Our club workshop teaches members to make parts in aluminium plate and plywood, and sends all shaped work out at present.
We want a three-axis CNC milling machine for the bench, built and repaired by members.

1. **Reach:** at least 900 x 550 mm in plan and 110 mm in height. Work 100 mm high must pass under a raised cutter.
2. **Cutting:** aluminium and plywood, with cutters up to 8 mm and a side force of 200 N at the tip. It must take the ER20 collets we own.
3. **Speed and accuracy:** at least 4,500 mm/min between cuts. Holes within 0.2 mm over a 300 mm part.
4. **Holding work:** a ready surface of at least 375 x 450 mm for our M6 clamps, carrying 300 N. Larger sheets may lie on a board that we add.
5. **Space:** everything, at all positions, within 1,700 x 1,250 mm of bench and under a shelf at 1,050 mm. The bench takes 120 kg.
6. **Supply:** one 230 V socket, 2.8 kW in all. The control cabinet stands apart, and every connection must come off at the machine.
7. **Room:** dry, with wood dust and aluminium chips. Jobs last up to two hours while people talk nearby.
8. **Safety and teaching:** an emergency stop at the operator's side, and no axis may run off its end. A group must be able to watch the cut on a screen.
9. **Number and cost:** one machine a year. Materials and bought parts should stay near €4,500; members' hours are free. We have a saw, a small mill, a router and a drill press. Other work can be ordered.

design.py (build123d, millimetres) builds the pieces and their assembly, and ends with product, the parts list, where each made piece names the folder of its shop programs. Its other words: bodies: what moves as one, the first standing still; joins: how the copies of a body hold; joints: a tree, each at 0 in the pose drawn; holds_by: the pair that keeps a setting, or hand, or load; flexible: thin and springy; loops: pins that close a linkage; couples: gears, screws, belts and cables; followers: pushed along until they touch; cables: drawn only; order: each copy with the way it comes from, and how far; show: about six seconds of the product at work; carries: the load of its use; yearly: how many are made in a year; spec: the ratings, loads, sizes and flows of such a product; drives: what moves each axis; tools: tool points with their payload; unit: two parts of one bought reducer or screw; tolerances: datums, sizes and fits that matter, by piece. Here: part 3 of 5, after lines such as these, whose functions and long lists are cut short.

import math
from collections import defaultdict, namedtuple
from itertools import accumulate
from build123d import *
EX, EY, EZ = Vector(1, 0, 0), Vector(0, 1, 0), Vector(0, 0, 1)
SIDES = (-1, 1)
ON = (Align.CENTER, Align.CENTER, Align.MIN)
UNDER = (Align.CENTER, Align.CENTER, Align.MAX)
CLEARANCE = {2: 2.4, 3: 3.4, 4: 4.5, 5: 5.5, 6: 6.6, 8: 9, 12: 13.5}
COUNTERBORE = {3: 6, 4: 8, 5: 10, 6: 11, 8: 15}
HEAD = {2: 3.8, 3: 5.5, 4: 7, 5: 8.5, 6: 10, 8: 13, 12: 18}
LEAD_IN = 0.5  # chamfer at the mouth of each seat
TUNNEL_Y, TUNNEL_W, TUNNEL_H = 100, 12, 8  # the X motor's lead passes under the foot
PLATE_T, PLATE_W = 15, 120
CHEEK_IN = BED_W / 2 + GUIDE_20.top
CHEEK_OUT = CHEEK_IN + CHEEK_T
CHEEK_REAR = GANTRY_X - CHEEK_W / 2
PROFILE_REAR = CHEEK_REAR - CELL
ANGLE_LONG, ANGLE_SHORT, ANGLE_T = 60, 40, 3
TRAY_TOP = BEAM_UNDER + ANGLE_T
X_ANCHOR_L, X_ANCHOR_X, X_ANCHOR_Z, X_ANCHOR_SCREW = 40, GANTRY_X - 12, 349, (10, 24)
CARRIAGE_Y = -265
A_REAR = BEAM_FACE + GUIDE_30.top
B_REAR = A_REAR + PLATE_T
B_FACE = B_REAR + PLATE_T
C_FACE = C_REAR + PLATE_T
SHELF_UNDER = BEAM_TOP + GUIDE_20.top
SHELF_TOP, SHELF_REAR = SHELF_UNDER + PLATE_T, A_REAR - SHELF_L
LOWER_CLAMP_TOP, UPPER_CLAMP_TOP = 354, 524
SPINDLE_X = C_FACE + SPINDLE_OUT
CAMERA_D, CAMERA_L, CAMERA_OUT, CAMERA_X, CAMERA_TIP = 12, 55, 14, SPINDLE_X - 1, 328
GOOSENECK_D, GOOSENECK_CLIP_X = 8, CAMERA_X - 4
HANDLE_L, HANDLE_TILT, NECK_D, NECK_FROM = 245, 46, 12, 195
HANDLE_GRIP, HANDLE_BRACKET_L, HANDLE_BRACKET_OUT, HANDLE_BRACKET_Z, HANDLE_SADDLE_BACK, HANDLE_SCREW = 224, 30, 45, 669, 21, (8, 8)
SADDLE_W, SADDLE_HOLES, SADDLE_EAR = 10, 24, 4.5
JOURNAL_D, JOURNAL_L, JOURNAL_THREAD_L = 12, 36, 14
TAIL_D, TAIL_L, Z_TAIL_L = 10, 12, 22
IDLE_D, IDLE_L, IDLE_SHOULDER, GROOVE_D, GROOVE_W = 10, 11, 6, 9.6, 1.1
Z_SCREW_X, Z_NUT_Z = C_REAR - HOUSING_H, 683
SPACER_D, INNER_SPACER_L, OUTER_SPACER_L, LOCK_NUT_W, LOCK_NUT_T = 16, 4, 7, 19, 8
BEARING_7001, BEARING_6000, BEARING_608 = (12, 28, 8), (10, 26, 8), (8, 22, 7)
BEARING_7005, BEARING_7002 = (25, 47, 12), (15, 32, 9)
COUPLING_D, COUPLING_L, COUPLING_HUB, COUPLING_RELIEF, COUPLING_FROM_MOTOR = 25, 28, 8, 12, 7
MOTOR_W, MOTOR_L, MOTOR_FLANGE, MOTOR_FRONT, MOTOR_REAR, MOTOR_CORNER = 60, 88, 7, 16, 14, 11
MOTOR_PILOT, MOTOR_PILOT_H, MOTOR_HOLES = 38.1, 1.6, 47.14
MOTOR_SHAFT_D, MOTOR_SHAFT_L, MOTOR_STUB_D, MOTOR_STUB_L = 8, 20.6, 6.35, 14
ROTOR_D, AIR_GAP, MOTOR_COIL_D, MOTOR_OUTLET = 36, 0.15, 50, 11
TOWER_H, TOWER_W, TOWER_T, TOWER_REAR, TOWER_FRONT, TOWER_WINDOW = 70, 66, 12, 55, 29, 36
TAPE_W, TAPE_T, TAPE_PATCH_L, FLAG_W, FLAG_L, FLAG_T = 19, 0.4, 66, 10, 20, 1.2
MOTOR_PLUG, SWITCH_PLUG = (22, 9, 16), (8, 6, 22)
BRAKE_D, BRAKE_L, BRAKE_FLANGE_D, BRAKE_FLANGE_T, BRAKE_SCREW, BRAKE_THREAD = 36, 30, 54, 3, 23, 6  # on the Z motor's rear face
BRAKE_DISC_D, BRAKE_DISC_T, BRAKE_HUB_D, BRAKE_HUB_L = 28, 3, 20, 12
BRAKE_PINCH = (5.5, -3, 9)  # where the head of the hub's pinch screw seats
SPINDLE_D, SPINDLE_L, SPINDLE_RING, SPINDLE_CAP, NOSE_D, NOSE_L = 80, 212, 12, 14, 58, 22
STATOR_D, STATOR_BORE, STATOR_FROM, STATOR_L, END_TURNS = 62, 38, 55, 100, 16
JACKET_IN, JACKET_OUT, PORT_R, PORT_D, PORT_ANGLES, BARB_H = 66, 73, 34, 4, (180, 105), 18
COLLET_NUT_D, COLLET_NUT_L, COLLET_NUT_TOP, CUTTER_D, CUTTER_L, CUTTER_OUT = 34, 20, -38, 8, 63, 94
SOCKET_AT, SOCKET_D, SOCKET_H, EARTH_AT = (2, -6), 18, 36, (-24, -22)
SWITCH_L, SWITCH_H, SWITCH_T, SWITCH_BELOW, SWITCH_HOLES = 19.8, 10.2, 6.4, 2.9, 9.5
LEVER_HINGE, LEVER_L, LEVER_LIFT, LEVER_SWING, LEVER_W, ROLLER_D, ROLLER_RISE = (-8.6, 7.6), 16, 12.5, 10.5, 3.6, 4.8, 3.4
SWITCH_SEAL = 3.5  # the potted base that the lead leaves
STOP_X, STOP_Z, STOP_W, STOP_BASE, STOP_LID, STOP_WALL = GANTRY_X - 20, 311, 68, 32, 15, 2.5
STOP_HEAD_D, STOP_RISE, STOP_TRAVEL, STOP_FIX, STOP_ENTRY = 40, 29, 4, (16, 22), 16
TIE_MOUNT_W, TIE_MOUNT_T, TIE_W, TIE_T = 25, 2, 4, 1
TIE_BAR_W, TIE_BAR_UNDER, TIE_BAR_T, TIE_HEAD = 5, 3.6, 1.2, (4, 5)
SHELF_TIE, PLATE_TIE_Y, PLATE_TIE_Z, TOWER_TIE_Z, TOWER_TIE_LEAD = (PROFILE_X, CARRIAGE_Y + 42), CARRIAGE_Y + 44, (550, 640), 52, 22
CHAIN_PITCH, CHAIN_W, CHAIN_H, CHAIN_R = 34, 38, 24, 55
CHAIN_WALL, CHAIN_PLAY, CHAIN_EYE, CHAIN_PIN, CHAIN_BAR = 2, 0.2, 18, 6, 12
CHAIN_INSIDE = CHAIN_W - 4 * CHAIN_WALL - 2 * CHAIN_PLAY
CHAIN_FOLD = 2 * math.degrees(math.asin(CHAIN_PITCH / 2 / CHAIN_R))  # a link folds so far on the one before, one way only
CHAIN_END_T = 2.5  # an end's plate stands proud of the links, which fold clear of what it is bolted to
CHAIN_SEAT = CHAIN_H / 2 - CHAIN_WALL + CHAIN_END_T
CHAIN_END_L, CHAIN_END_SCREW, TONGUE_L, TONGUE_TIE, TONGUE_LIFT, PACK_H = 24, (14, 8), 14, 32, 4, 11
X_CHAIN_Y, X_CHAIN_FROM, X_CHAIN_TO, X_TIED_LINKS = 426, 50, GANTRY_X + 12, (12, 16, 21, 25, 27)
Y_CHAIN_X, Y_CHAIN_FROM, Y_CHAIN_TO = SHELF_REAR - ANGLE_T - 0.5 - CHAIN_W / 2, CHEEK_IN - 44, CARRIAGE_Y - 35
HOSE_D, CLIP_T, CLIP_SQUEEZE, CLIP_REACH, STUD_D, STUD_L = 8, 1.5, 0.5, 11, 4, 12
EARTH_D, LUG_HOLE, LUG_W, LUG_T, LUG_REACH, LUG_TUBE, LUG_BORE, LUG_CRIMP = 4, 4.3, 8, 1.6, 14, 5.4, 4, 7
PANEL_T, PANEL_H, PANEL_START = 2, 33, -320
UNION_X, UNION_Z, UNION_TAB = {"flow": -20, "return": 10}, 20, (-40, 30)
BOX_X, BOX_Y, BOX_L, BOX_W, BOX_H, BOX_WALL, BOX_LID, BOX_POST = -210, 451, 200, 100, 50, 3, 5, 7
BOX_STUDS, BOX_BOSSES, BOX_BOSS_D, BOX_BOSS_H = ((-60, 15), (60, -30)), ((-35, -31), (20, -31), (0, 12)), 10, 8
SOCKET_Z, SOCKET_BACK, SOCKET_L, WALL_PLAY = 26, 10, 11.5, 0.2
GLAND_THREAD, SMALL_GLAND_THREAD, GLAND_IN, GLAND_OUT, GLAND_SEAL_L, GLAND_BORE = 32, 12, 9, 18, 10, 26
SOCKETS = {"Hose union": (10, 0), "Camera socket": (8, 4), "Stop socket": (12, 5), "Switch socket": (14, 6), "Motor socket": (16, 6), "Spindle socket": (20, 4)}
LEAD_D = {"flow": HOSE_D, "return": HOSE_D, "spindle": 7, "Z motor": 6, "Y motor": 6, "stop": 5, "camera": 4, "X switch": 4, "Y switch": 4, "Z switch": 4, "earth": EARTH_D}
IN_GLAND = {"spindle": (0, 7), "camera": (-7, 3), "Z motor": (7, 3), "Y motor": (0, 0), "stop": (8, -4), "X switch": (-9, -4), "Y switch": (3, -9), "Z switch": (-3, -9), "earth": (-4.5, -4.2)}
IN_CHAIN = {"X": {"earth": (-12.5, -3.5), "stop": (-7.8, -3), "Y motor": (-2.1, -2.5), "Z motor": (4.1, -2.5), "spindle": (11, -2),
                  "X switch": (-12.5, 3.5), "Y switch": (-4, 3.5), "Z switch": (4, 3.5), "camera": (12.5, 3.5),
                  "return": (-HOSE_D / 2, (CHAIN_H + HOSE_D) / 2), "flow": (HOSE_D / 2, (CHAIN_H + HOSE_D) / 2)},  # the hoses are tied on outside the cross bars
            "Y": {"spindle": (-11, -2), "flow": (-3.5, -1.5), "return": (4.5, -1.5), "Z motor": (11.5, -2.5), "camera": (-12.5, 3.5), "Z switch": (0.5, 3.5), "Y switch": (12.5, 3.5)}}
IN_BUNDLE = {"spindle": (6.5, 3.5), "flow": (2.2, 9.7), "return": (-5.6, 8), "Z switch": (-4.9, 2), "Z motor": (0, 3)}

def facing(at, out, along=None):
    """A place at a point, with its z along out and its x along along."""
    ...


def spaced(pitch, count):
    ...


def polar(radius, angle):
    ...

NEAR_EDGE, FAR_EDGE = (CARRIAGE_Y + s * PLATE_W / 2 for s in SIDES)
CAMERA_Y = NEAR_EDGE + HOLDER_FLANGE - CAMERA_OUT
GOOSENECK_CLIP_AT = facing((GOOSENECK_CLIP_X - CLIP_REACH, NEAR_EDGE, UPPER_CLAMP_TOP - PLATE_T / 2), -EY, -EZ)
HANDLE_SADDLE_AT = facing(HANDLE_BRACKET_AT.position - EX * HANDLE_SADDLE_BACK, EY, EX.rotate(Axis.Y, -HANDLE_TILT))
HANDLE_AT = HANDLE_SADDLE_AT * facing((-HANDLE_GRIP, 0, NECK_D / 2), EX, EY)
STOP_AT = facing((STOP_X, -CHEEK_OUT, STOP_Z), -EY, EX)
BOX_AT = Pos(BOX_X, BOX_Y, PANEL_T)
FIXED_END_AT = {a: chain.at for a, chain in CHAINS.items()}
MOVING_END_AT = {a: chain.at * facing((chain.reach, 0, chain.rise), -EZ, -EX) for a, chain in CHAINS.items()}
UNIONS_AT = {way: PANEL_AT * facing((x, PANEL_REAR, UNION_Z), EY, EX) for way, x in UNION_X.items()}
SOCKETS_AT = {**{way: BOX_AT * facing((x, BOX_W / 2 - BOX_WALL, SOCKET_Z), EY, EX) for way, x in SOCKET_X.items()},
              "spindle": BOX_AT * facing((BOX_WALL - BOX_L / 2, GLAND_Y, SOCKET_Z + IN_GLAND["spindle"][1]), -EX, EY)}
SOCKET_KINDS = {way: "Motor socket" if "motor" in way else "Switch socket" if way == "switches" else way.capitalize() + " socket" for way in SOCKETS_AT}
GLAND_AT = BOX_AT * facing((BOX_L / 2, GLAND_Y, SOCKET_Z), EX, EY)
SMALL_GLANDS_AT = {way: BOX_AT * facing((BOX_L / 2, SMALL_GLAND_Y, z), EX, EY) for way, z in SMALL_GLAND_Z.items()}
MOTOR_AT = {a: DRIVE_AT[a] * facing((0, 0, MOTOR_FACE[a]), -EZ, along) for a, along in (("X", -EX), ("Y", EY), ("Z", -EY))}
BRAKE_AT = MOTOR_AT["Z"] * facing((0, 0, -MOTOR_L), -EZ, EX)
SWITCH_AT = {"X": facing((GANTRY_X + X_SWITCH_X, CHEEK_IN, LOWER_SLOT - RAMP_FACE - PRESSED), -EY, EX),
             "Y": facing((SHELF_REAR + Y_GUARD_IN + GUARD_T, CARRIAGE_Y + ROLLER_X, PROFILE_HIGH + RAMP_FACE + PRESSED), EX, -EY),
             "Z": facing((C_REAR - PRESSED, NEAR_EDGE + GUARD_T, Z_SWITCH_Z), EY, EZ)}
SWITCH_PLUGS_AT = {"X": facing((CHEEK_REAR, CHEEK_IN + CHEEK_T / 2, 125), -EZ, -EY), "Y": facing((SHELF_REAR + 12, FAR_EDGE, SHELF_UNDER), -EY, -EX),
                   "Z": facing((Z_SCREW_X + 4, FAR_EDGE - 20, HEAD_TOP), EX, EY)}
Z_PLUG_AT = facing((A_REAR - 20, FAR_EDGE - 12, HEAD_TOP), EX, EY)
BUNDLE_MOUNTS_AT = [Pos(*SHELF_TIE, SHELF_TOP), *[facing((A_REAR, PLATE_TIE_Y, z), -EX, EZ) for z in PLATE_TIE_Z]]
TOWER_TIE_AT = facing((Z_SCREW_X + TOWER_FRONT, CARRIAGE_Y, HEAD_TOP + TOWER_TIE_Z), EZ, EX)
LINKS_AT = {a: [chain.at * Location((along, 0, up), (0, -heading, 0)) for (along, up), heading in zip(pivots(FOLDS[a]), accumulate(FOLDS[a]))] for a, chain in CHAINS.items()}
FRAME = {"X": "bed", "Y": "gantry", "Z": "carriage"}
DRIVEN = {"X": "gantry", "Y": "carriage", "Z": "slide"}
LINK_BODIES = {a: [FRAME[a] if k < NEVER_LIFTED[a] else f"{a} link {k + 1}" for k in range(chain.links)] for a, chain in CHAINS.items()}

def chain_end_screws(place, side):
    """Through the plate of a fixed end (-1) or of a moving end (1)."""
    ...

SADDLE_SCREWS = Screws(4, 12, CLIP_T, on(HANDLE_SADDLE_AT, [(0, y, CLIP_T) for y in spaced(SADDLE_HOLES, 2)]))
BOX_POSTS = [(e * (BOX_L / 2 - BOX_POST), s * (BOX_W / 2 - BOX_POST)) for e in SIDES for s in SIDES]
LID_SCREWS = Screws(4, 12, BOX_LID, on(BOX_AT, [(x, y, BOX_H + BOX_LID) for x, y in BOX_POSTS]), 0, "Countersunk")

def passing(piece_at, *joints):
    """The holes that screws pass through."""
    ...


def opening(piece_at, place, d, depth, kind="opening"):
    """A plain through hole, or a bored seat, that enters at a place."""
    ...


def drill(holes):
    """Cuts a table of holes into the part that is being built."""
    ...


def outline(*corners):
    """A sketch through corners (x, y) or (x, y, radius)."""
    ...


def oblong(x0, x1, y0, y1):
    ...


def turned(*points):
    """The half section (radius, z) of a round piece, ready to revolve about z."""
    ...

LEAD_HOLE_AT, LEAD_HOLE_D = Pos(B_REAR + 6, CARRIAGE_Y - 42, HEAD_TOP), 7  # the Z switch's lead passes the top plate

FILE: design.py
def make_lock_nut():
    with BuildPart() as nut:
        with BuildSketch():
            Rectangle(LOCK_NUT_W, LOCK_NUT_W)
            Circle(LOCK_NUT_W / 2 + 1.5, mode=Mode.INTERSECT)
            Circle(JOURNAL_D / 2, mode=Mode.SUBTRACT)
        extrude(amount=LOCK_NUT_T)
    return nut.part


def make_circlip():
    with BuildPart() as clip:
        with BuildSketch():
            with Locations((-0.3, 0)):
                Circle(GROOVE_D / 2 + 1.5)
            with Locations((GROOVE_D / 2 + 1.2, 0)):
                RectangleRounded(3.4, 6, 1)
            Circle(GROOVE_D / 2, mode=Mode.SUBTRACT)
            Rectangle(GROOVE_D, 0.8, align=(Align.MIN, Align.CENTER), mode=Mode.SUBTRACT)
        extrude(amount=1)
    return clip.part

def make_coupling():
    """Slit clamp coupling; its middle lies on z = 0, the motor's side above. Only its two hubs touch the shafts."""
    half = COUPLING_L / 2
    with BuildPart() as coupling:
        Cylinder(COUPLING_D / 2, COUPLING_L)
        Cylinder(TAIL_D / 2, half, align=UNDER, mode=Mode.SUBTRACT)
        Cylinder(MOTOR_SHAFT_D / 2, half, align=ON, mode=Mode.SUBTRACT)
        Cylinder(COUPLING_RELIEF / 2, COUPLING_L - 2 * COUPLING_HUB, mode=Mode.SUBTRACT)
        for k, z in enumerate(spaced(3, 4)):  # slits that let it bend
            with Locations(Location((0, 0, z), (0, 0, 90 * k))), Locations((COUPLING_D / 4 + 1, 0, 0)):
                Box(COUPLING_D / 2 + 10, COUPLING_D, 0.8, mode=Mode.SUBTRACT)
        for s in SIDES:  # at each end a clamping slit and its screw's head
            with Locations((COUPLING_D / 4, 0, s * (half - COUPLING_HUB / 2))):
                Box(COUPLING_D / 2, 0.8, COUPLING_HUB, mode=Mode.SUBTRACT)
            with Locations(facing((8.5, -COUPLING_D / 2, s * (half - COUPLING_HUB / 2)), -EY)):
                Hole(HEAD[3] / 2, 6)
    return coupling.part


# ================================================================ Bought: stepper. Its flange's face lies on z = 0, the body below.
STACK_L = MOTOR_L - MOTOR_FRONT - MOTOR_REAR
MOTOR_BEARINGS_Z = (-1 - BEARING_608[2], 1 - MOTOR_L)


def motor_section():
    with BuildSketch() as section:
        Rectangle(MOTOR_W, MOTOR_W)
        chamfer(section.vertices(), MOTOR_CORNER)
        with GridLocations(MOTOR_HOLES, MOTOR_HOLES, 2, 2):
            Circle(HEAD[5] / 2 + 0.6, mode=Mode.SUBTRACT)
    return section.sketch


def coil_slots(inside, outside, count, play=0):
    with BuildSketch() as slots:
        Circle(outside / 2 - play)
        Circle(inside / 2 + play, mode=Mode.SUBTRACT)
        with PolarLocations(outside / 4, count):
            Rectangle(outside / 2 + 1, 1.4 * inside / count + 2 * play, mode=Mode.SUBTRACT)
    return slots.sketch


def windings(inside, outside, count, start, length, turns):
    with BuildPart() as coils:
        extrude(Pos(0, 0, start - 0.5) * coil_slots(inside, outside, count, 0.2), amount=length + 1)
        for z in (start - turns, start + length + 0.5):
            revolve(turned((inside / 2, z), (outside / 2, z), (outside / 2, z + turns - 0.5), (inside / 2, z + turns - 0.5)), Axis.Z)
    return coils.part


def make_motor_front_cap():
    with BuildPart() as cap:
        with BuildSketch():
            RectangleRounded(MOTOR_W, MOTOR_W, 3)
            with GridLocations(MOTOR_HOLES, MOTOR_HOLES, 2, 2):
                Circle(2.6, mode=Mode.SUBTRACT)
        extrude(amount=-MOTOR_FLANGE)
        extrude(Pos(0, 0, -MOTOR_FLANGE) * motor_section(), amount=MOTOR_FLANGE - MOTOR_FRONT)
        Cylinder(MOTOR_PILOT / 2, MOTOR_PILOT_H, align=ON)
        with Locations(facing((0, MOTOR_W / 2, -MOTOR_OUTLET), EY)):  # grommet of the four leads
            Cylinder(3.5, 2, align=ON)
        with Locations(facing((0, 0, -MOTOR_FRONT), -EZ)):
            Hole(MOTOR_COIL_D / 2 + 1, 6)
            CounterBoreHole(MOTOR_SHAFT_D / 2 + 4, BEARING_608[1] / 2, MOTOR_FRONT - 1, MOTOR_L)
    return cap.part


def make_motor_stator():
    with BuildPart() as stator:
        extrude(Pos(0, 0, -MOTOR_FRONT) * motor_section(), amount=-STACK_L)
        Hole(ROTOR_D / 2 + AIR_GAP, MOTOR_L)
        extrude(coil_slots(ROTOR_D + 3, MOTOR_COIL_D, 8), amount=-MOTOR_L, mode=Mode.SUBTRACT)
    return stator.part


def make_motor_windings():
    return windings(ROTOR_D + 3, MOTOR_COIL_D, 8, MOTOR_REAR - MOTOR_L, STACK_L, 5)


def make_motor_rear_cap():
    with BuildPart() as cap:
        extrude(Pos(0, 0, -MOTOR_L) * motor_section(), amount=MOTOR_REAR)
        with Locations((0, 0, MOTOR_REAR - MOTOR_L)):
            Hole(MOTOR_COIL_D / 2 + 1, 6)
            CounterBoreHole(MOTOR_SHAFT_D / 2 + 0.5, BEARING_608[1] / 2, MOTOR_REAR - 1, MOTOR_REAR)
        with Locations(*[(s * BRAKE_SCREW, 0, -MOTOR_L) for s in SIDES]):  # threads for a brake
            Hole(3 / 2, BRAKE_THREAD)
        with Locations((0, 0, -MOTOR_L)), PolarLocations(MOTOR_W / 2 - 2.5, 4, 22.5):  # heads of the tie screws
            Hole(2, 1)
    return cap.part


def make_motor_rotor():
    shaft, rim, top, foot = MOTOR_SHAFT_D / 2, ROTOR_D / 2, -MOTOR_FRONT - 1, MOTOR_REAR - MOTOR_L + 1
    middle, front, rear = (top + foot) / 2, MOTOR_BEARINGS_Z[0], MOTOR_BEARINGS_Z[1] + BEARING_608[2]
    with BuildPart() as rotor:  # two toothed halves with the disc magnet in the groove between them
        revolve(turned((0, MOTOR_SHAFT_L), (shaft - LEAD_IN, MOTOR_SHAFT_L), (shaft, MOTOR_SHAFT_L - LEAD_IN), (shaft, front), (shaft + 1.5, front), (shaft + 1.5, top), (rim, top),
                       (rim, middle + 1.5), (rim - 2, middle + 1.5), (rim - 2, middle - 1.5), (rim, middle - 1.5), (rim, foot), (shaft + 1.5, foot), (shaft + 1.5, rear), (shaft, rear),
                       (shaft, 1 - MOTOR_L), (MOTOR_STUB_D / 2, 1 - MOTOR_L), (MOTOR_STUB_D / 2, -MOTOR_L - MOTOR_STUB_L), (0, -MOTOR_L - MOTOR_STUB_L)), Axis.Z)
    return rotor.part


def make_motor_brake():
    """It stands on the motor's rear face, over its hub. Springs close it, and current opens it."""
    rim, body, disc, bore = BRAKE_FLANGE_D / 2, BRAKE_D / 2, BRAKE_DISC_D / 2 + 1, BRAKE_HUB_D / 2 + 1
    step, roof = BRAKE_DISC_T + 2, BRAKE_HUB_L + 4
    with BuildPart() as brake:
        revolve(turned((disc, 0), (rim, 0), (rim, BRAKE_FLANGE_T), (body, BRAKE_FLANGE_T), (body, BRAKE_L), (0, BRAKE_L), (0, roof), (bore, roof), (bore, step), (disc, step)), Axis.Z)
        with Locations(*[(s * BRAKE_SCREW, 0, 0) for s in SIDES]):
            Hole(CLEARANCE[3] / 2, BRAKE_FLANGE_T)
    return brake.part


def make_brake_hub():
    """The friction disc with a slit collar, which a screw clamps on the motor's rear shaft. Only the collar touches the shaft."""
    shaft, disc, hub_r, collar, top = MOTOR_STUB_D / 2, BRAKE_DISC_D / 2, BRAKE_HUB_D / 2, 1 + BRAKE_DISC_T, 1 + BRAKE_HUB_L
    with BuildPart() as hub:
        revolve(turned((shaft + LEAD_IN, 1), (disc, 1), (disc, collar), (hub_r, collar), (hub_r, top), (shaft, top), (shaft, collar), (shaft + LEAD_IN, collar)), Axis.Z)
        with Locations((hub_r / 2, 0, collar)):
            Box(hub_r, 0.8, BRAKE_HUB_L, align=ON, mode=Mode.SUBTRACT)
        with Locations(facing(BRAKE_PINCH, -EY)):  # the screw's head room, its clearance as far as the slit, and its thread beyond
            Cylinder(COUNTERBORE[3] / 2, hub_r, align=ON, mode=Mode.SUBTRACT)
            Hole(CLEARANCE[3] / 2, -BRAKE_PINCH[1])
            Hole(3 / 2, BRAKE_HUB_D)
    return hub.part


def make_plug(size, poles):
    wide, high, long = size
    with BuildPart() as plug:
        Box(wide, high, long, align=(Align.CENTER, Align.MIN, Align.MIN))
        with Locations(*[(x, high, long / 2) for x in spaced(20 / poles, poles - 1)]):  # keying grooves between the poles
            Box(1, 2, long, mode=Mode.SUBTRACT)
    return plug.part


def taped(grow, skirt=None):
    """The way of a tape that is drawn over the motor's plug: right round, or down each side to a skirt."""
    half, flat = MOTOR_W / 2, MOTOR_W / 2 - MOTOR_CORNER
    side = [(flat, -half), (half, -flat), (half, flat), (MOTOR_PLUG[0] / 2, half + MOTOR_PLUG[1])]
    with BuildSketch() as sketch:
        Polygon(*side, *[(-x, y) for x, y in side[::-1]], align=None)
        if grow:
            offset(amount=grow)
        if skirt:
            add(oblong(-MOTOR_W, MOTOR_W, -MOTOR_W, skirt), mode=Mode.SUBTRACT)
    return sketch.sketch


def make_plug_tape(length, skirt=None):
    """Insulating tape holds a motor's plug and leads down on it."""
    with BuildPart() as tape:
        extrude(taped(TAPE_T, skirt), amount=length)
        extrude(taped(0), amount=length, mode=Mode.SUBTRACT)
    return tape.part


def make_tape_flag():
    """Some turns of tape with their end stuck to itself, which show the Y motor turning."""
    with BuildPart() as flag:
        with BuildSketch():
            Circle(MOTOR_STUB_D / 2 + FLAG_T)
            Rectangle(FLAG_L, FLAG_T, align=(Align.MIN, Align.CENTER))
            Circle(MOTOR_STUB_D / 2, mode=Mode.SUBTRACT)
        extrude(amount=FLAG_W)
    return flag.part


# ================================================================ Bought: spindle and camera
NOSE_BEARINGS_Z = (2, 2 + BEARING_7005[2])  # they sit in the body, clear of the nose that the lower clamp squeezes
NOSE_TOP = NOSE_BEARINGS_Z[1] + BEARING_7005[2]
TAIL_BEARING_Z = SPINDLE_L - SPINDLE_CAP - 12
COLLET_FACE, COLLET_L, COLLET_D, COLLET_TAIL_D = COLLET_NUT_TOP - COLLET_NUT_L + 6, 25, 20, 13


def make_spindle_housing():
    top = SPINDLE_L - SPINDLE_CAP
    with BuildPart() as housing:
        revolve(turned((STATOR_D / 2, SPINDLE_RING), (SPINDLE_D / 2, SPINDLE_RING), (SPINDLE_D / 2, top), (STATOR_D / 2, top)), Axis.Z)
        revolve(turned((JACKET_IN / 2, SPINDLE_RING + 10), (JACKET_OUT / 2, SPINDLE_RING + 10), (JACKET_OUT / 2, top - 8), (JACKET_IN / 2, top - 8)), Axis.Z, mode=Mode.SUBTRACT)
        with Locations(*[(*polar(PORT_R, angle), top) for angle in PORT_ANGLES]):
            Hole(PORT_D / 2, 9)
    return housing.part


def make_spindle_nose():
    seat, floor = BEARING_7005[1] / 2, NOSE_BEARINGS_Z[0]
    with BuildPart() as nose:
        revolve(turned((BEARING_7005[0] / 2 + 0.3, -NOSE_L), (NOSE_D / 2 - 1, -NOSE_L), (NOSE_D / 2, 1 - NOSE_L), (NOSE_D / 2, 0), (SPINDLE_D / 2, 0), (SPINDLE_D / 2, SPINDLE_RING),
                       (STATOR_D / 2, SPINDLE_RING), (STATOR_D / 2, NOSE_TOP), (seat, NOSE_TOP), (seat, floor), (seat - 3, floor), (seat - 3, floor - 2), (BEARING_7005[0] / 2 + 0.3, floor - 2)), Axis.Z)
    return nose.part


def make_spindle_cap():
    under, seat = SPINDLE_L - SPINDLE_CAP, BEARING_7002[1] / 2
    with BuildPart() as cap:
        revolve(turned((0, SPINDLE_L), (SPINDLE_D / 2 - 1, SPINDLE_L), (SPINDLE_D / 2, SPINDLE_L - 1), (SPINDLE_D / 2, under), (STATOR_D / 2, under), (STATOR_D / 2, TAIL_BEARING_Z),
                       (seat, TAIL_BEARING_Z), (seat, under), (0, under)), Axis.Z)
        with Locations(*[(*polar(PORT_R, angle), SPINDLE_L) for angle in PORT_ANGLES]):
            Hole(PORT_D / 2, SPINDLE_CAP)
    return cap.part


def make_spindle_stator():
    with BuildPart() as stator:
        revolve(turned((STATOR_BORE / 2, STATOR_FROM), (STATOR_D / 2, STATOR_FROM), (STATOR_D / 2, STATOR_FROM + STATOR_L), (STATOR_BORE / 2, STATOR_FROM + STATOR_L)), Axis.Z)
        extrude(coil_slots(STATOR_BORE + 3, STATOR_D - 8, 12), amount=SPINDLE_L, mode=Mode.SUBTRACT)
    return stator.part


def make_spindle_windings():
    return windings(STATOR_BORE + 3, STATOR_D - 8, 12, STATOR_FROM, STATOR_L, END_TURNS)


def make_spindle_rotor():
    shaft, rim, tail, top = BEARING_7005[0] / 2, STATOR_BORE / 2 - 0.3, BEARING_7002[0] / 2, TAIL_BEARING_Z + BEARING_7002[2]
    with BuildPart() as rotor:  # cage rotor on its shaft, with the ER20 taper in the nose
        revolve(turned((0, top), (tail, top), (tail, TAIL_BEARING_Z), (tail + 2, TAIL_BEARING_Z), (tail + 2, STATOR_FROM + STATOR_L + 6), (rim, STATOR_FROM + STATOR_L + 6), (rim, STATOR_FROM - 6),
                       (shaft + 3, STATOR_FROM - 6), (shaft + 3, NOSE_TOP), (shaft, NOSE_TOP), (shaft, COLLET_FACE), (COLLET_D / 2, COLLET_FACE),
                       (COLLET_TAIL_D / 2, COLLET_FACE + COLLET_L), (COLLET_TAIL_D / 2, COLLET_FACE + COLLET_L + 4), (0, COLLET_FACE + COLLET_L + 4)), Axis.Z)
    return rotor.part


def make_collet():
    bore = CUTTER_D / 2
    with BuildPart() as collet:
        revolve(turned((bore, COLLET_FACE - 6), (COLLET_D / 2 - 3, COLLET_FACE - 6), (COLLET_D / 2, COLLET_FACE), (COLLET_TAIL_D / 2, COLLET_FACE + COLLET_L), (bore, COLLET_FACE + COLLET_L)), Axis.Z)
        with Locations((0, 0, COLLET_FACE - 6)), PolarLocations(COLLET_D / 2, 4):
            Box(COLLET_D, 0.5, COLLET_L, align=ON, mode=Mode.SUBTRACT)
    return collet.part


def make_collet_nut():
    under, thread = COLLET_NUT_TOP - COLLET_NUT_L, BEARING_7005[0] / 2
    with BuildPart() as nut:
        revolve(turned((COLLET_D / 2 - 3, under), (COLLET_NUT_D / 2 - 2, under), (COLLET_NUT_D / 2, under + 2), (COLLET_NUT_D / 2, COLLET_NUT_TOP), (thread, COLLET_NUT_TOP),
                       (thread, COLLET_FACE - 1), (COLLET_D / 2 - 0.5, COLLET_FACE - 1)), Axis.Z)
        with Locations((0, 0, under)), PolarLocations(COLLET_NUT_D / 2, 6):  # flats for a 30 spanner
            Box(4, COLLET_NUT_D / 2, COLLET_NUT_L / 2, align=ON, mode=Mode.SUBTRACT)
    return nut.part


def make_cutter():
    fluted = 3 * CUTTER_D
    with BuildSketch() as web:
        Circle(CUTTER_D / 2)
        with PolarLocations(0.42 * CUTTER_D, 2):
            Circle(0.3 * CUTTER_D, mode=Mode.SUBTRACT)
    with BuildPart() as cutter:
        Cylinder(CUTTER_D / 2, CUTTER_L, align=ON)
        extrude(oblong(-CUTTER_D, CUTTER_D, -CUTTER_D, CUTTER_D), amount=fluted, mode=Mode.SUBTRACT)
        add(Solid.extrude_linear_with_rotation(web.sketch.face(), (0, 0, 0), (0, 0, fluted), 180))
    return cutter.part


def make_hose_fitting():
    with BuildPart() as fitting:
        with BuildSketch():
            RegularPolygon(5, 6, major_radius=False)
        extrude(amount=4)
        Cylinder(5, BARB_H, align=ON)
        Hole(PORT_D / 2, BARB_H)
    return fitting.part


def make_spindle_plug():
    with BuildPart() as plug:
        revolve(turned((0, 0), (SOCKET_D / 2 + 2, 0), (SOCKET_D / 2 + 2, 3), (SOCKET_D / 2, 3), (SOCKET_D / 2, 16), (SOCKET_D / 2 - 2, 18), (SOCKET_D / 2 - 3, SOCKET_H), (0, SOCKET_H)), Axis.Z)
    return plug.part


def make_earth_stud():
    with BuildPart() as stud:
        Cylinder(4, 1, align=ON)
        Cylinder(HEAD[3] / 2, 4, align=ON)
    return stud.part


def make_camera():
    with BuildPart() as camera:
        revolve(turned((0, 1), (CAMERA_D / 2 - 2, 1), (CAMERA_D / 2 - 2, 0), (CAMERA_D / 2, 0), (CAMERA_D / 2, CAMERA_L - 4), (GOOSENECK_D / 2, CAMERA_L), (0, CAMERA_L)), Axis.Z)
    return camera.part


def make_camera_handle():
    """A waisted grip with a round butt, the collar of its light's dial, and a nose that tapers to the gooseneck's rigid neck."""
    grip = [(17, 14), (19.5, 45), (17, 82), (19, 98)]
    nose = [(22, 103), (22, 116), (15.5, 123), (14.5, 162), (11, 168), (10, 182), (NECK_D / 2, NECK_FROM), (NECK_D / 2, HANDLE_L - 4), (GOOSENECK_D / 2, HANDLE_L), (0, HANDLE_L), (0, 0), (6, 0)]
    with BuildPart() as handle:
        with BuildSketch(Plane.XZ):
            with BuildLine():
                ThreePointArc(nose[-1], (13.5, 5), grip[0])
                Spline(*grip)
                Polyline(grip[-1], *nose)
            make_face()
        revolve(axis=Axis.Z)
    return handle.part


# ================================================================ Bought: switches, chains, connectors and ties
def make_switch():
    top = SWITCH_H - SWITCH_BELOW
    with BuildPart() as case:
        extrude(oblong(-SWITCH_L / 2, SWITCH_L / 2, -SWITCH_BELOW, top), amount=SWITCH_T)
        extrude(Pos(0, 0, 0.5) * oblong(-SWITCH_L / 2, SWITCH_L / 2, -SWITCH_BELOW - SWITCH_SEAL, -SWITCH_BELOW), amount=SWITCH_T - 1)
        with GridLocations(SWITCH_HOLES, 0, 2, 1):
            Hole(CLEARANCE[2] / 2, SWITCH_T)
        with Locations((*LEVER_HINGE, SWITCH_T / 2)):
            Box(2.4, 2.4, SWITCH_T)
            Box(3, 1.3, LEVER_W + 0.2, mode=Mode.SUBTRACT)
    return case.part


def make_switch_lever():
    with BuildPart() as lever:
        with Locations(Location((*LEVER_HINGE, SWITCH_T / 2), (0, 0, LEVER_LIFT))):
            Cylinder(0.6, LEVER_W)
            with Locations((LEVER_L / 2, 0, 0)):
                Box(LEVER_L, 0.3, LEVER_W)
            with Locations((LEVER_L - 0.5, ROLLER_RISE / 2, 0)):
                Box(1, ROLLER_RISE, LEVER_W)
            with Locations((LEVER_L, ROLLER_RISE, 0)):
                Cylinder(ROLLER_D / 2, LEVER_W - 0.6)
    return lever.part


def stop_box(height):
    """A shell that is closed at z = 0."""
    with BuildPart() as shell:
        with BuildSketch():
            RectangleRounded(STOP_W, STOP_W, 7)
        extrude(amount=height)
        with BuildSketch(Plane.XY.offset(STOP_WALL)):
            RectangleRounded(STOP_W - 2 * STOP_WALL, STOP_W - 2 * STOP_WALL, 7 - STOP_WALL)
        extrude(amount=height, mode=Mode.SUBTRACT)
        with GridLocations(STOP_W - 14, STOP_W - 14, 2, 2):  # posts of the lid's screws
            Cylinder(5, height, align=ON)
    return shell.part


def make_stop_base():
    with BuildPart() as base:
        add(stop_box(STOP_BASE))
        with Locations(*[(s * STOP_FIX[0], s * STOP_FIX[1], STOP_WALL) for s in SIDES]):
            Hole(CLEARANCE[4] / 2, STOP_WALL)
        with Locations(facing((0, STOP_W / 2, STOP_ENTRY), EY)):  # membrane grommet
            Cylinder(6, 2, align=ON)
            Hole(2.8, STOP_WALL + 1)
    return base.part


def make_stop_lid():
    """Its face lies on z = 0."""
    with BuildPart() as lid:
        add(stop_box(STOP_LID), rotation=(180, 0, 0))
        fillet(lid.edges().group_by(Axis.Z)[-1], 2)
        with BuildSketch():
            RectangleRounded(STOP_W - 24, STOP_W - 16, 2)
        extrude(amount=-1, mode=Mode.SUBTRACT)
        with GridLocations(STOP_W - 14, STOP_W - 14, 2, 2):
            Hole(3.2, 5)
        Hole(11, STOP_LID)
    return lid.part


def make_stop_collar():
    with BuildPart() as collar:
        extrude(Pos(0, 0, -1) * oblong(-15, 15, -15, 23), amount=2)  # legend plate
        Cylinder(14, 11, align=ON)
        Cylinder(11, 14, align=UNDER)
        with Locations(*[(s * 6, 0, -14) for s in SIDES]):  # two normally closed contact blocks
            Box(10, 34, 22, align=UNDER)
        with Locations((0, 0, 11)):
            Hole(8.05, 11 + STOP_TRAVEL)
    return collar.part


def make_stop_head():
    rim = STOP_HEAD_D / 2
    with BuildPart() as head:
        revolve(turned((0, 0), (8, 0), (8, 11 + STOP_TRAVEL), (rim - 5, 11 + STOP_TRAVEL), (rim, STOP_RISE - 9), (rim, STOP_RISE - 2, 3), (rim / 2, STOP_RISE), (0, STOP_RISE)), Axis.Z)
    return head.part


def chain_segment(start, end, pivots_at, swivel=False):
    """Two side plates about the x axis. At each pivot they butt when straight, and are cut back above it as far as the chain may fold; one that swivels, below it too."""
    half, cut = CHAIN_H / 2, CHAIN_H / 2 * math.tan(math.radians(CHAIN_FOLD / 2))
    first, last = ([(x + way * (CHAIN_PLAY / 2 + back) * (x in pivots_at), z) for back, z in ((cut * swivel, -half), (0, 0), (cut, half))] for x, way in ((start, 1), (end, -1)))
    side = outline(*last, *first[::-1])
    with BuildPart() as segment:
        extrude(Plane.XZ * side, amount=CHAIN_W / 2, both=True)
        Box(4 * CHAIN_PITCH, CHAIN_INSIDE, CHAIN_H, mode=Mode.SUBTRACT)
        for x in pivots_at:  # a pivot's inner disc, with the pin, belongs to the link that starts there, and its outer eye to the link before
            pin = x == start
            own, other = (CHAIN_INSIDE / 2, CHAIN_INSIDE / 2 + CHAIN_WALL) if pin else (CHAIN_W / 2 - CHAIN_WALL, CHAIN_INSIDE / 2)
            with Locations(*[facing((x, s * other, 0), s * EY) for s in SIDES]):
                Cylinder(CHAIN_EYE / 2 + CHAIN_PLAY, CHAIN_WALL + CHAIN_PLAY, align=ON, mode=Mode.SUBTRACT)
            with Locations(*[facing((x, s * own, 0), s * EY) for s in SIDES]):
                Cylinder(CHAIN_EYE / 2, CHAIN_WALL, align=ON)
                if pin:
                    Cylinder(CHAIN_PIN / 2, 2 * CHAIN_WALL, align=ON)
                else:
                    Cylinder(CHAIN_PIN / 2 + CHAIN_PLAY, CHAIN_WALL, align=ON, mode=Mode.SUBTRACT)
    return segment.part


def make_chain_link():
    """Its back is closed, and a cross bar spans the inside of the bend."""
    with BuildPart() as link:
        add(chain_segment(0, CHAIN_PITCH, (0, CHAIN_PITCH)))
        with Locations((CHAIN_PITCH / 2, 0, -CHAIN_H / 2)):
            Box(CHAIN_PITCH - CHAIN_PLAY, CHAIN_INSIDE, CHAIN_WALL, align=ON)
        with Locations((CHAIN_PITCH / 2, 0, CHAIN_H / 2)):
            Box(CHAIN_BAR, CHAIN_INSIDE, CHAIN_WALL, align=UNDER)
    return link.part


def make_chain_end(side):
    """The fixed end (-1) or the moving end (1): a plate to bolt down, and a raised tongue that the leads are tied to."""
    face, tongue, last = CHAIN_SEAT, PACK_H / 2 - TONGUE_LIFT, CHAIN_END_L + TONGUE_L
    section = [(CHAIN_EYE / 3, face), (CHAIN_END_L + CHAIN_WALL, face), (CHAIN_END_L + CHAIN_WALL, tongue + CHAIN_WALL), (last, tongue + CHAIN_WALL), (last, tongue),
               (CHAIN_END_L, tongue), (CHAIN_END_L, face - CHAIN_END_T), (CHAIN_EYE / 3, face - CHAIN_END_T)]
    with BuildPart() as end:
        add(chain_segment(*sorted((0, side * CHAIN_END_L)), (0,), swivel=side > 0))
        extrude(Plane.XZ * outline(*[(side * x, side * z) for x, z in section]), amount=CHAIN_INSIDE / 2, both=True)
        drill(passing(Pos(), chain_end_screws(Pos(), side)))
    return end.part


def make_saddle():
    """Its rubber lining is drawn as the handle's neck squeezes it."""
    inside, reach = NECK_D / 2, SADDLE_HOLES / 2 + SADDLE_EAR
    with BuildPart() as saddle:
        with BuildSketch(Plane.YZ):
            add(oblong(-reach, reach, 0, CLIP_T))
            for radius, mode in ((inside + CLIP_T, Mode.ADD), (inside, Mode.SUBTRACT)):
                add(oblong(-radius, radius, 0, inside), mode=mode)
                with Locations((0, inside)):
                    Circle(radius, mode=mode)
            add(oblong(-reach, reach, -CLIP_T, 0), mode=Mode.SUBTRACT)
        extrude(amount=SADDLE_W / 2, both=True)
        drill(passing(HANDLE_SADDLE_AT, SADDLE_SCREWS))
    return saddle.part


def make_p_clip(d):
    """Its loop is drawn into the lead, which it grips."""
    with BuildPart() as clip:
        with BuildSketch(Plane.YZ):
            add(oblong(-5, CLIP_REACH, 0, CLIP_T))
            with Locations((CLIP_REACH, d / 2 + CLIP_T)):
                Circle(d / 2 + CLIP_T)
                Circle((d - CLIP_SQUEEZE) / 2, mode=Mode.SUBTRACT)
        extrude(amount=5, both=True)
        Hole(CLEARANCE[STUD_D] / 2, CLIP_T)
    return clip.part


def box_outline(inset=0):
    with BuildSketch() as sketch:
        RectangleRounded(BOX_L - 2 * inset, BOX_W - 2 * inset, BOX_POST - inset)
    return sketch.sketch


def make_connector_box():
    """A stock die-cast box, bare inside, with its holes drilled to suit. Its three bosses are the earth terminals."""
    walls = ([(at * Pos(0, 0, BOX_WALL), SOCKETS[SOCKET_KINDS[way]][0]) for way, at in SOCKETS_AT.items()]
             + [(GLAND_AT, GLAND_THREAD)] + [(at, SMALL_GLAND_THREAD) for at in SMALL_GLANDS_AT.values()])
    with BuildPart() as box:
        extrude(box_outline(), amount=BOX_H)
        extrude(Pos(0, 0, BOX_WALL) * box_outline(BOX_WALL), amount=BOX_H, mode=Mode.SUBTRACT)
        with Locations(*BOX_POSTS):
            Cylinder(BOX_POST - 1, BOX_H, align=ON)
        with Locations(*BOX_BOSSES):
            Cylinder(BOX_BOSS_D / 2, BOX_BOSS_H, align=ON)
        with Locations(*[(x, y, BOX_H) for x, y in BOX_POSTS]):
            Hole(4 / 2, LID_SCREWS.length)
        with Locations(*[(x, y, BOX_BOSS_H) for x, y in BOX_BOSSES]):
            Hole(4 / 2, BOX_BOSS_H - 1)
        with Locations(*[(x, y, BOX_WALL) for x, y in BOX_STUDS]):
            Hole(CLEARANCE[STUD_D] / 2, BOX_WALL)
        drill([hole for at, thread in walls for hole in opening(BOX_AT, at, thread + WALL_PLAY, BOX_WALL)])
    return box.part


def make_box_lid():
    """Its cord seal is left undrawn"""
    with BuildPart() as lid:
        extrude(box_outline(), amount=BOX_LID)
        chamfer(lid.edges().group_by(Axis.Z)[-1], 1)
        with BuildSketch() as hollow:
            add(box_outline(BOX_WALL))
            with Locations(*BOX_POSTS):
                Circle(BOX_POST - 1, mode=Mode.SUBTRACT)
        extrude(amount=BOX_LID - BOX_WALL, mode=Mode.SUBTRACT)
        drill(passing(BOX_AT * Pos(0, 0, BOX_H), LID_SCREWS))
    return lid.part


def make_gland(thread, bore):
    """The wall's outer face lies on z = 0."""
    with BuildPart() as gland:
        Cylinder(thread / 2, GLAND_IN, align=UNDER)
        with BuildSketch():
            RegularPolygon(thread / 2 + 1.5, 6, major_radius=False)
        extrude(amount=GLAND_OUT / 4)
        Cylinder(thread / 2 + 1, GLAND_OUT, align=ON)
        chamfer(gland.edges().sort_by(Axis.Z)[-1], 1.5)
        Hole(bore / 2, GLAND_OUT)
    return gland.part


def make_gland_insert():
    """It seals and grips each lead in a hole of its own."""
    with BuildPart() as insert:
        Cylinder(GLAND_BORE / 2, GLAND_SEAL_L, align=ON)
        for way, (across, up) in IN_GLAND.items():
            with Locations((across, up, GLAND_SEAL_L)):
                Hole(LEAD_D[way] / 2, GLAND_SEAL_L)
    return insert.part


def make_panel_socket(thread, poles):
    """The wall's inner face lies on z = 0; the cabinet's plug or hose comes from +z."""
    bore = thread - 2.8 if poles else thread / 2
    with BuildPart() as socket:
        revolve(turned((bore / 2, -SOCKET_BACK), (thread / 2, -SOCKET_BACK), (thread / 2, -2.5), (thread / 2 + 2, -2.5), (thread / 2 + 2, 0), (thread / 2, 0), (thread / 2, SOCKET_L), (bore / 2, SOCKET_L)), Axis.Z)
        if poles:  # insert, pins and key
            Cylinder(bore / 2, SOCKET_BACK, align=UNDER)
            with PolarLocations(bore / 3.4, poles, 90 + 180 / poles):
                Cylinder(thread / 24, 8, align=ON)
            with Locations((0, bore / 2, 0)):
                Box(thread / 8, thread / 8, SOCKET_L, align=ON)
    return socket.part


def make_panel_nut(thread):
    with BuildPart() as nut:
        with BuildSketch():
            RegularPolygon(thread / 2 + 1.5, 6, major_radius=False)
            Circle(thread / 2, mode=Mode.SUBTRACT)
        extrude(amount=3)
    return nut.part


def make_earth_lug():
    with BuildPart() as lug:
        with BuildSketch():
            Circle(LUG_W / 2)
            add(oblong(0, LUG_REACH - LUG_CRIMP + 1, -LUG_TUBE / 4, LUG_TUBE / 4))
            Circle(LUG_HOLE / 2, mode=Mode.SUBTRACT)
        extrude(amount=LUG_T)
        with Locations(facing((LUG_REACH, 0, LUG_TUBE / 2), EX)):
            Cylinder(LUG_TUBE / 2, LUG_CRIMP, align=UNDER)
            Hole(LUG_BORE / 2, LUG_CRIMP - 1)
    return lug.part


def make_tie_mount():
    with BuildPart() as mount:
        with BuildSketch():
            RectangleRounded(TIE_MOUNT_W, TIE_MOUNT_W, 2)
        extrude(amount=TIE_MOUNT_T)
        Box(TIE_W + 7, TIE_BAR_W, TIE_BAR_UNDER + TIE_BAR_T, align=ON)  # the bridge that the tie passes under
        with Locations((0, 0, TIE_MOUNT_T)):
            Box(TIE_W + 1, TIE_BAR_W, TIE_BAR_UNDER - TIE_MOUNT_T, align=ON, mode=Mode.SUBTRACT)
    return mount.part


def taut_spans(rounds, grow):
    """The straight spans of a band that is drawn tight, anticlockwise, over rounds (x, y, radius): each one's ends and the angle that it faces."""
    spans = []
    for (x, y, r), (u, v, q) in zip(rounds, rounds[1:] + rounds[:1]):
        angle = math.degrees(math.atan2(v - y, u - x) - math.acos((r - q) / math.dist((x, y), (u, v))))
        spans.append((Vector(x, y) + Vector(polar(r + grow, angle)), Vector(u, v) + Vector(polar(q + grow, angle)), angle))
    return spans


def taut_band(rounds, grow):
    spans = taut_spans(rounds, grow)
    with BuildSketch() as band:
        with BuildLine():
            for (_, last, _), (start, end, _), (_, _, radius) in zip(spans[-1:] + spans, spans, rounds):
                if radius + grow:
                    RadiusArc(last, start, -radius - grow)
                Line(start, end)
        make_face()
    return band.sketch


def make_cable_tie(rounds):
    """It is drawn tight over these leads and corners, which run along x. Its head lies on the first span."""
    start, end, angle = taut_spans(rounds, 0)[0]
    with BuildPart() as tie:
        with BuildSketch(Plane.YZ):
            add(taut_band(rounds, TIE_T))
            with Locations(Location((start + end) / 2, angle)), Locations((TIE_T / 2, 0)):
                Rectangle(*TIE_HEAD, align=(Align.MIN, Align.CENTER))
            add(taut_band(rounds, 0), mode=Mode.SUBTRACT)
        extrude(amount=TIE_W / 2, both=True)
    return tie.part


def rounds_of(pack, lift, *ways):
    return [(pack[way][0], pack[way][1] + lift, LEAD_D[way] / 2) for way in ways]


def make_chain_tie():
    """Round a link and the two hoses."""
    y, z = CHAIN_W / 2, CHAIN_H / 2
    return make_cable_tie([(y, -z, 0), (y, z, 0), *rounds_of(IN_CHAIN["X"], 0, "flow", "return"), (-y, z, 0), (-y, -z, 0)])


def make_end_tie():
    """Round a chain end's tongue and all the leads on it."""
    y, z = CHAIN_INSIDE / 2, TONGUE_LIFT - PACK_H / 2
    tongue = [(-y, z, 0), (-y, z - CHAIN_WALL, 0), (y, z - CHAIN_WALL, 0), (y, z, 0)]
    return make_cable_tie([*rounds_of(IN_CHAIN["X"], TONGUE_LIFT, "camera", "X switch"), *tongue])


def make_bundle_tie():
    """Under its mount's bridge and round the five leads that lie on it."""
    bridge = [(s * TIE_BAR_W / 2, TIE_BAR_UNDER, 0) for s in SIDES]
    return make_cable_tie([*rounds_of(IN_BUNDLE, TIE_BAR_UNDER + TIE_BAR_T, "return", "Z switch"), *bridge, *rounds_of(IN_BUNDLE, TIE_BAR_UNDER + TIE_BAR_T, "spindle", "flow")])


def make_tower_tie():
    """It runs round the tower's front wall, whose face lies on x = 0, and over the Z switch's lead."""
    half = TOWER_W / 2
    with BuildSketch() as inside:
        Polygon((-TOWER_T, -half), (0, -half), (5, TOWER_TIE_LEAD - 3), (5, TOWER_TIE_LEAD + 3), (0, half), (-TOWER_T, half), align=None)
    with BuildPart() as tie:
        with BuildSketch():
            offset(inside.sketch, TIE_T)
            with Locations((-TOWER_T / 2, -half - 2)):
                Rectangle(5, 4)
            add(inside.sketch, mode=Mode.SUBTRACT)
        extrude(amount=TIE_W / 2, both=True)
    return tie.part


def make_tie_tail():
    """A tie that is drawn tight round its mount's bridge, with its tail hanging."""
    half, top = TIE_BAR_W / 2, TIE_BAR_UNDER + TIE_BAR_T
    with BuildPart() as tie:
        with BuildSketch(Plane.YZ):
            add(oblong(-half - TIE_T, half + TIE_T, TIE_BAR_UNDER - TIE_T, top + TIE_T))
            add(oblong(-half - 6, -half - TIE_T, TIE_BAR_UNDER - TIE_T, top + 2))
            add(oblong(-34, -half - 6, TIE_BAR_UNDER, TIE_BAR_UNDER + TIE_T))
            add(oblong(-half, half, TIE_BAR_UNDER, top), mode=Mode.SUBTRACT)
        extrude(amount=TIE_W / 2, both=True)
    return tie.part


# ================================================================ Leads and hoses
SPINDLE_TOP = LOWER_CLAMP_TOP + SPINDLE_L
# Between its mounts the bundle sweeps up from the Y chain's end, and into the corner of shelf and plate A.
BUNDLE_AT = [Pos(SHELF_REAR - 8, SHELF_TIE[1] - 9, SHELF_TOP - 4) * Rot(0, 0, 45) * Rot(0, -15, 0), BUNDLE_MOUNTS_AT[0], Pos(A_REAR - 50, PLATE_TIE_Y, SHELF_TOP + 1), *BUNDLE_MOUNTS_AT[1:]]


def local(body, place, at, along):
    """A point of a way that is given in a piece's own coordinates."""
    plane = Plane(place * facing(at, along))
    return body, plane.origin, plane.z_dir


def lead(d, finish, *points):
    return {"d": d, "finish": finish, "through": [[body, [round(v, 2) for v in Vector(*at)], [round(v, 3) for v in Vector(*along).normalized()]] for body, at, along in points]}


def socket_back(place):
    return local("bed", place, (0, 0, -SOCKET_BACK), -EZ)


def along_links(axis, way):
    return [local(body, at, (CHAIN_PITCH / 2, *IN_CHAIN[axis][way]), EX) for body, at in zip(LINK_BODIES[axis], LINKS_AT[axis])]


def through_chain(axis, way):
    """From the fixed end's tongue, under each link's cross bar, to the moving end's tongue."""
    across, up = IN_CHAIN[axis][way]
    return ([local(FRAME[axis], FIXED_END_AT[axis], (-x, across, up + TONGUE_LIFT), EX) for x in (CHAIN_END_L + TONGUE_L, CHAIN_END_SCREW[0])] + along_links(axis, way)
            + [local(DRIVEN[axis], MOVING_END_AT[axis], (x, across, up - TONGUE_LIFT), EX) for x in (CHAIN_END_SCREW[0], CHAIN_END_L + TONGUE_L)])


def to_gantry(way):
    """Through the gland's insert and the X chain."""
    return [local("bed", GLAND_AT, (*IN_GLAND[way], z), EZ) for z in (-GLAND_IN, GLAND_OUT)] + through_chain("X", way)


def from_box(way):
    """From a socket's back, across the box and on to the gantry."""
    start, run = socket_back(SOCKETS_AT["switches" if "switch" in way else way]), to_gantry(way)
    return [start, ("bed", (start[1].X + 40, run[0][1].Y, run[0][1].Z), EX)] + run


def from_union(way):
    """Over the X chain's fixed end, along its cross bars and under its anchor."""
    y = X_CHAIN_Y + IN_CHAIN["X"][way][0]
    return [socket_back(UNIONS_AT[way]), ("bed", (UNION_X[way] + 14, y + 30, PANEL_T + CHAIN_H + HOSE_D), (0.7, -1, 0.1)), *along_links("X", way)[:-1], ("gantry", (X_ANCHOR_X + 10, y, X_ANCHOR_Z - 12), -EX)]


def behind_cheek(way):
    across, up = IN_CHAIN["X"][way]
    return "gantry", (CHEEK_REAR - 20, X_CHAIN_Y + across, MOVING_END_AT["X"].position.Z - up), -EX


def to_carriage(way):
    """Round the far cheek and through the Y chain; those of the bundle go on over the shelf and up plate A."""
    climb = [local("carriage", at, (0, IN_BUNDLE[way][0], TIE_BAR_UNDER + TIE_BAR_T + IN_BUNDLE[way][1]), EX) for at in BUNDLE_AT] if way in IN_BUNDLE else []
    return [behind_cheek(way), *through_chain("Y", way), *climb]


def through_gland(way):
    return [local("bed", SMALL_GLANDS_AT[way], (0, 0, z), EZ) for z in (-GLAND_IN, GLAND_OUT)]


def plug_ends(body, place, size):
    """Where the lead from the box ends, and where the switch's or motor's own lead begins."""
    return [local(body, place, (0, size[1] / 2, z), EZ) for z in (0, size[2])]

def round_the_head(back, out, high, x, y, z):
    """Over the handle's bracket, past plate A's far edge, forward under the top plate, and down to the slide."""
    return [("carriage", (A_REAR - back, FAR_EDGE + out / 2 + 3, HANDLE_BRACKET_Z + 20 + back / 3), (0.3, 0.6, 0.8)), ("carriage", (A_REAR + 24, FAR_EDGE + out, high - 18), (1, 0, 0.5)),
            ("carriage", (C_FACE + 8, FAR_EDGE + out, high), (1, -0.25, 0)), ("slide", (x, y, z), (0, 0, -1))]


def along_tray(way, out):
    x, z = PROFILE_REAR - ANGLE_T - out, TRAY_TOP + 3.2
    return from_box(way) + [behind_cheek(way), ("gantry", (x, CHEEK_IN + 5, z), (0, -1, 0)), ("gantry", (x, -CHEEK_IN - 3, z), (0, -1, 0))]


def terminal(body, axis):
    return local(body, SWITCH_AT[axis], (-SWITCH_L / 2, -SWITCH_BELOW - SWITCH_SEAL / 2, SWITCH_T / 2), EX)


HOSE_PORTS = [(SPINDLE_X + x, CARRIAGE_Y + y) for x, y in (polar(PORT_R, angle) for angle in PORT_ANGLES)]
PLUG_X, PLUG_Y = SPINDLE_X + SOCKET_AT[0], CARRIAGE_Y + SOCKET_AT[1]
X_PLUG_Z, Y_PLUG_Z = 1 - MOTOR_L, 2 - MOTOR_L  # the plugs' rear faces along their motors
PLUG_HIGH = MOTOR_W / 2 + MOTOR_PLUG[1] / 2
LUG_MOUTH = (LUG_REACH, 0, LUG_TUBE / 2)
SWITCH_PLUG_ENDS = {a: plug_ends("gantry" if a == "X" else "carriage", at, SWITCH_PLUG) for a, at in SWITCH_PLUGS_AT.items()}
Z_PLUG_ENDS = plug_ends("carriage", Z_PLUG_AT, MOTOR_PLUG)
X_SWITCH_LEAD = terminal("gantry", "X")[1]
BLACK, GREY, VIOLET, EARTH = "black rubber", "#8d9296 plastic", "#8f6fc0 plastic", "green and yellow plastic"

# The control box and the inverter stand apart, with the mains fuse, the drivers' fuses, the spindle's overload trip and a contactor that stays off after a stop or a power cut
# Supply rails, all from those two:
#   48 V DC, 12 A, through three chopper drivers of 4.2 A: sockets X, Y and Z motor, by 4 x 0.75 mm2 leads, and Z's by a 6 x 0.5 mm2 lead
#   24 V DC, 0.35 A: the other two poles of socket Z motor, to its brake; it opens a second after the drivers get power, and closes as soon as they lose it
#   0 to 230 V three-phase, 400 Hz, 8 A, with earth, from the inverter: socket spindle, by a 4 x 1 mm2 lead; the earth core also goes to the cap's stud
#   Earth: from the spindle socket's earth pin to the connector box, and from there to the drive end plate and to the far cheek, by 4 mm2 leads
#   24 V DC, 0.5 A: socket stop, through both NC contacts to the drivers' contactor and the inverter's enable, by a 4 x 0.5 mm2 lead
#   24 V DC, 30 mA: socket switches, two poles each for the X, Y and Z limit and home switches, by 2 x 0.25 mm2 leads
#   5 V DC, 0.2 A, USB: socket camera, to the camera's handle
#   Cooling water: unions flow and return, by two 8 mm hoses to the spindle's jacket
CABLES = [
    lead(HOSE_D, VIOLET, *from_union("flow"), *to_carriage("flow"), *round_the_head(15, 16, 742, *HOSE_PORTS[0], SPINDLE_TOP + BARB_H)),
    lead(HOSE_D, VIOLET, *from_union("return"), *to_carriage("return"), *round_the_head(23, 25, 744, *HOSE_PORTS[1], SPINDLE_TOP + BARB_H)),
    lead(LEAD_D["spindle"], BLACK, *from_box("spindle"), *to_carriage("spindle"), *round_the_head(8, 7.5, 739, PLUG_X, PLUG_Y, SPINDLE_TOP + SOCKET_H)),
    lead(2.5, EARTH, ("slide", (PLUG_X - SOCKET_D / 2, PLUG_Y - 1, SPINDLE_TOP + 24), (-1, -0.6, 0)), ("slide", (SPINDLE_X - 44, CARRIAGE_Y - 34, SPINDLE_TOP + 15), (0, 0, -1)),
         ("slide", (SPINDLE_X + EARTH_AT[0] - 2.5, CARRIAGE_Y + EARTH_AT[1] - 1.2, SPINDLE_TOP + 2.5), (1, 0.5, 0))),
    lead(LEAD_D["camera"], BLACK, *from_box("camera"), *to_carriage("camera"), ("carriage", (Y_CHAIN_X - 32, FAR_EDGE + 4, SHELF_UNDER), (-0.3, 1, 0)), ("carriage", HANDLE_AT.position, (0.4, 0.6, 0.7))),
    lead(GOOSENECK_D, BLACK, local("carriage", HANDLE_AT, (0, 0, HANDLE_L), EZ), ("carriage", (A_REAR + 42, FAR_EDGE + 38, 732), (1, -0.3, 0.6)),  # its loop takes up the slide's travel
         ("carriage", (C_FACE + 22, FAR_EDGE - 4, 750), (0.6, -1, 0)), ("slide", (CAMERA_X - 10, CAMERA_Y + 22, 670), (0.1, -0.45, -1)),
         *[local("slide", GOOSENECK_CLIP_AT, (x, CLIP_REACH, CLIP_T + GOOSENECK_D / 2), EX) for x in spaced(PLATE_T, 2)], ("slide", (CAMERA_X, CAMERA_Y, CAMERA_TIP + CAMERA_L), (0, 0, -1))),
    lead(LEAD_D["Z motor"], GREY, *from_box("Z motor"), *to_carriage("Z motor"), ("carriage", (-502, FAR_EDGE - 8, 735), (-0.25, 0, 1)), ("carriage", (-488, FAR_EDGE - 10, 768), (1, 0, 0.2)), Z_PLUG_ENDS[0]),
    lead(6, GREY, Z_PLUG_ENDS[1], ("carriage", (Z_SCREW_X + 2, FAR_EDGE + 4, 805), (0, 0.3, 1)), local("carriage", MOTOR_AT["Z"], (0, MOTOR_W / 2 + 2, -MOTOR_OUTLET), -EY)),
    lead(3.5, GREY, local("carriage", Z_PLUG_AT, (7, MOTOR_PLUG[1] / 2, MOTOR_PLUG[2]), EZ), ("carriage", (Z_SCREW_X - 26, FAR_EDGE, 790), EZ),
         ("carriage", (Z_SCREW_X - 18, FAR_EDGE - 17, 905), EZ), local("carriage", BRAKE_AT, (0, -BRAKE_D / 2, 20), EY)),
    lead(LEAD_D["Z switch"], GREY, *from_box("Z switch"), *to_carriage("Z switch"), ("carriage", (-499, FAR_EDGE - 17, 735), (-0.25, 0, 1)), ("carriage", (-476, FAR_EDGE - 19, 774), (1, 0, 0.1)),
         ("carriage", (A_REAR + 14, FAR_EDGE - 20, 773), (1, 0, -0.2)), SWITCH_PLUG_ENDS["Z"][0]),
    lead(3.5, GREY, SWITCH_PLUG_ENDS["Z"][1], ("carriage", (C_FACE + 2, FAR_EDGE - 24, 780), (0, -0.3, 1)), local("carriage", TOWER_TIE_AT, (2.5, TOWER_TIE_LEAD, 0), (0, -0.4, 1)),
         ("carriage", (C_FACE - 4, CARRIAGE_Y - 10, 824), (0, -1, 0)), ("carriage", (-383, CARRIAGE_Y - 44, 816), (-1, -0.15, -0.6)),
         ("carriage", LEAD_HOLE_AT.position + EZ * 2, (0, 0, -1)), ("carriage", LEAD_HOLE_AT.position - EZ * (PLATE_T + 1), (0, 0, -1)),
         ("carriage", (B_REAR + 4, CARRIAGE_Y - 45, 706), (0, 0, -1)), ("carriage", (B_FACE, CARRIAGE_Y - 47, 695), (1, -0.15, 0)), terminal("carriage", "Z")),
    lead(LEAD_D["Y switch"], GREY, *from_box("Y switch"), *to_carriage("Y switch"), ("carriage", (SHELF_REAR - 14, FAR_EDGE + 2, SHELF_UNDER + 2), (0, 1, -0.15)), ("carriage", (SHELF_REAR - 1, FAR_EDGE + 16, SHELF_UNDER - 2), EX),
         SWITCH_PLUG_ENDS["Y"][0]),
    lead(3.5, GREY, SWITCH_PLUG_ENDS["Y"][1], terminal("carriage", "Y")),
    lead(LEAD_D["X switch"], GREY, *from_box("X switch"), ("gantry", (CHEEK_REAR - 8, CHEEK_OUT + 4, 310), (0, -0.4, -1)), SWITCH_PLUG_ENDS["X"][0]),
    lead(3.5, GREY, SWITCH_PLUG_ENDS["X"][1], ("gantry", (CHEEK_REAR - 16, CHEEK_IN + 2, 58), (0, -0.1, -1)), ("gantry", (CHEEK_REAR - 2, X_SWITCH_LEAD.Y, X_SWITCH_LEAD.Z), (1, 0, 0)), terminal("gantry", "X")),
    lead(LEAD_D["Y motor"], GREY, *along_tray("Y motor", 11), ("gantry", (-515, -455, 360), (1, -1.1, 0.45)), local("gantry", MOTOR_AT["Y"], (-6, PLUG_HIGH, Y_PLUG_Z + MOTOR_PLUG[2]), -EZ)),
    lead(LEAD_D["stop"], GREY, *along_tray("stop", 4), ("gantry", (-505, -CHEEK_OUT - STOP_ENTRY, 362), (1, 0, 0.2)), ("gantry", (STOP_X - 23, -CHEEK_OUT - STOP_ENTRY, 368), (1, 0, 0)),
         local("gantry", STOP_AT, (0, STOP_W / 2, STOP_ENTRY), -EY), local("gantry", STOP_AT, (0, 17, STOP_ENTRY), -EY)),
    lead(6, GREY, socket_back(SOCKETS_AT["X motor"]), *through_gland("X motor"), ("bed", (-60, 442, PANEL_T + 3.2), (0, -1, 0)), ("bed", (-40, 390, PANEL_T + 3.2), (1, -1, 0)),
         ("bed", (60, 362, 3.2), (1, 0, 0)), ("bed", (320, 356, 3.2), (1, -0.15, 0)), ("bed", (381, 290, 3.2), (0.15, -1, 0)),
         ("bed", (429, 175, 3.2), (1, -1, 0)), ("bed", (540, TUNNEL_Y, 3.2), (1, 0, 0)), ("bed", (626, TUNNEL_Y, 3.2), (1, 0, 0)), ("bed", (668, 64, 58), (0.1, -0.2, 1)),
         ("bed", (670, 30, 103), (0.1, -1, 0.2)), *[local("bed", MOTOR_AT["X"], (6, PLUG_HIGH, X_PLUG_Z + z), -EZ) for z in (TAPE_PATCH_L, MOTOR_PLUG[2])]),
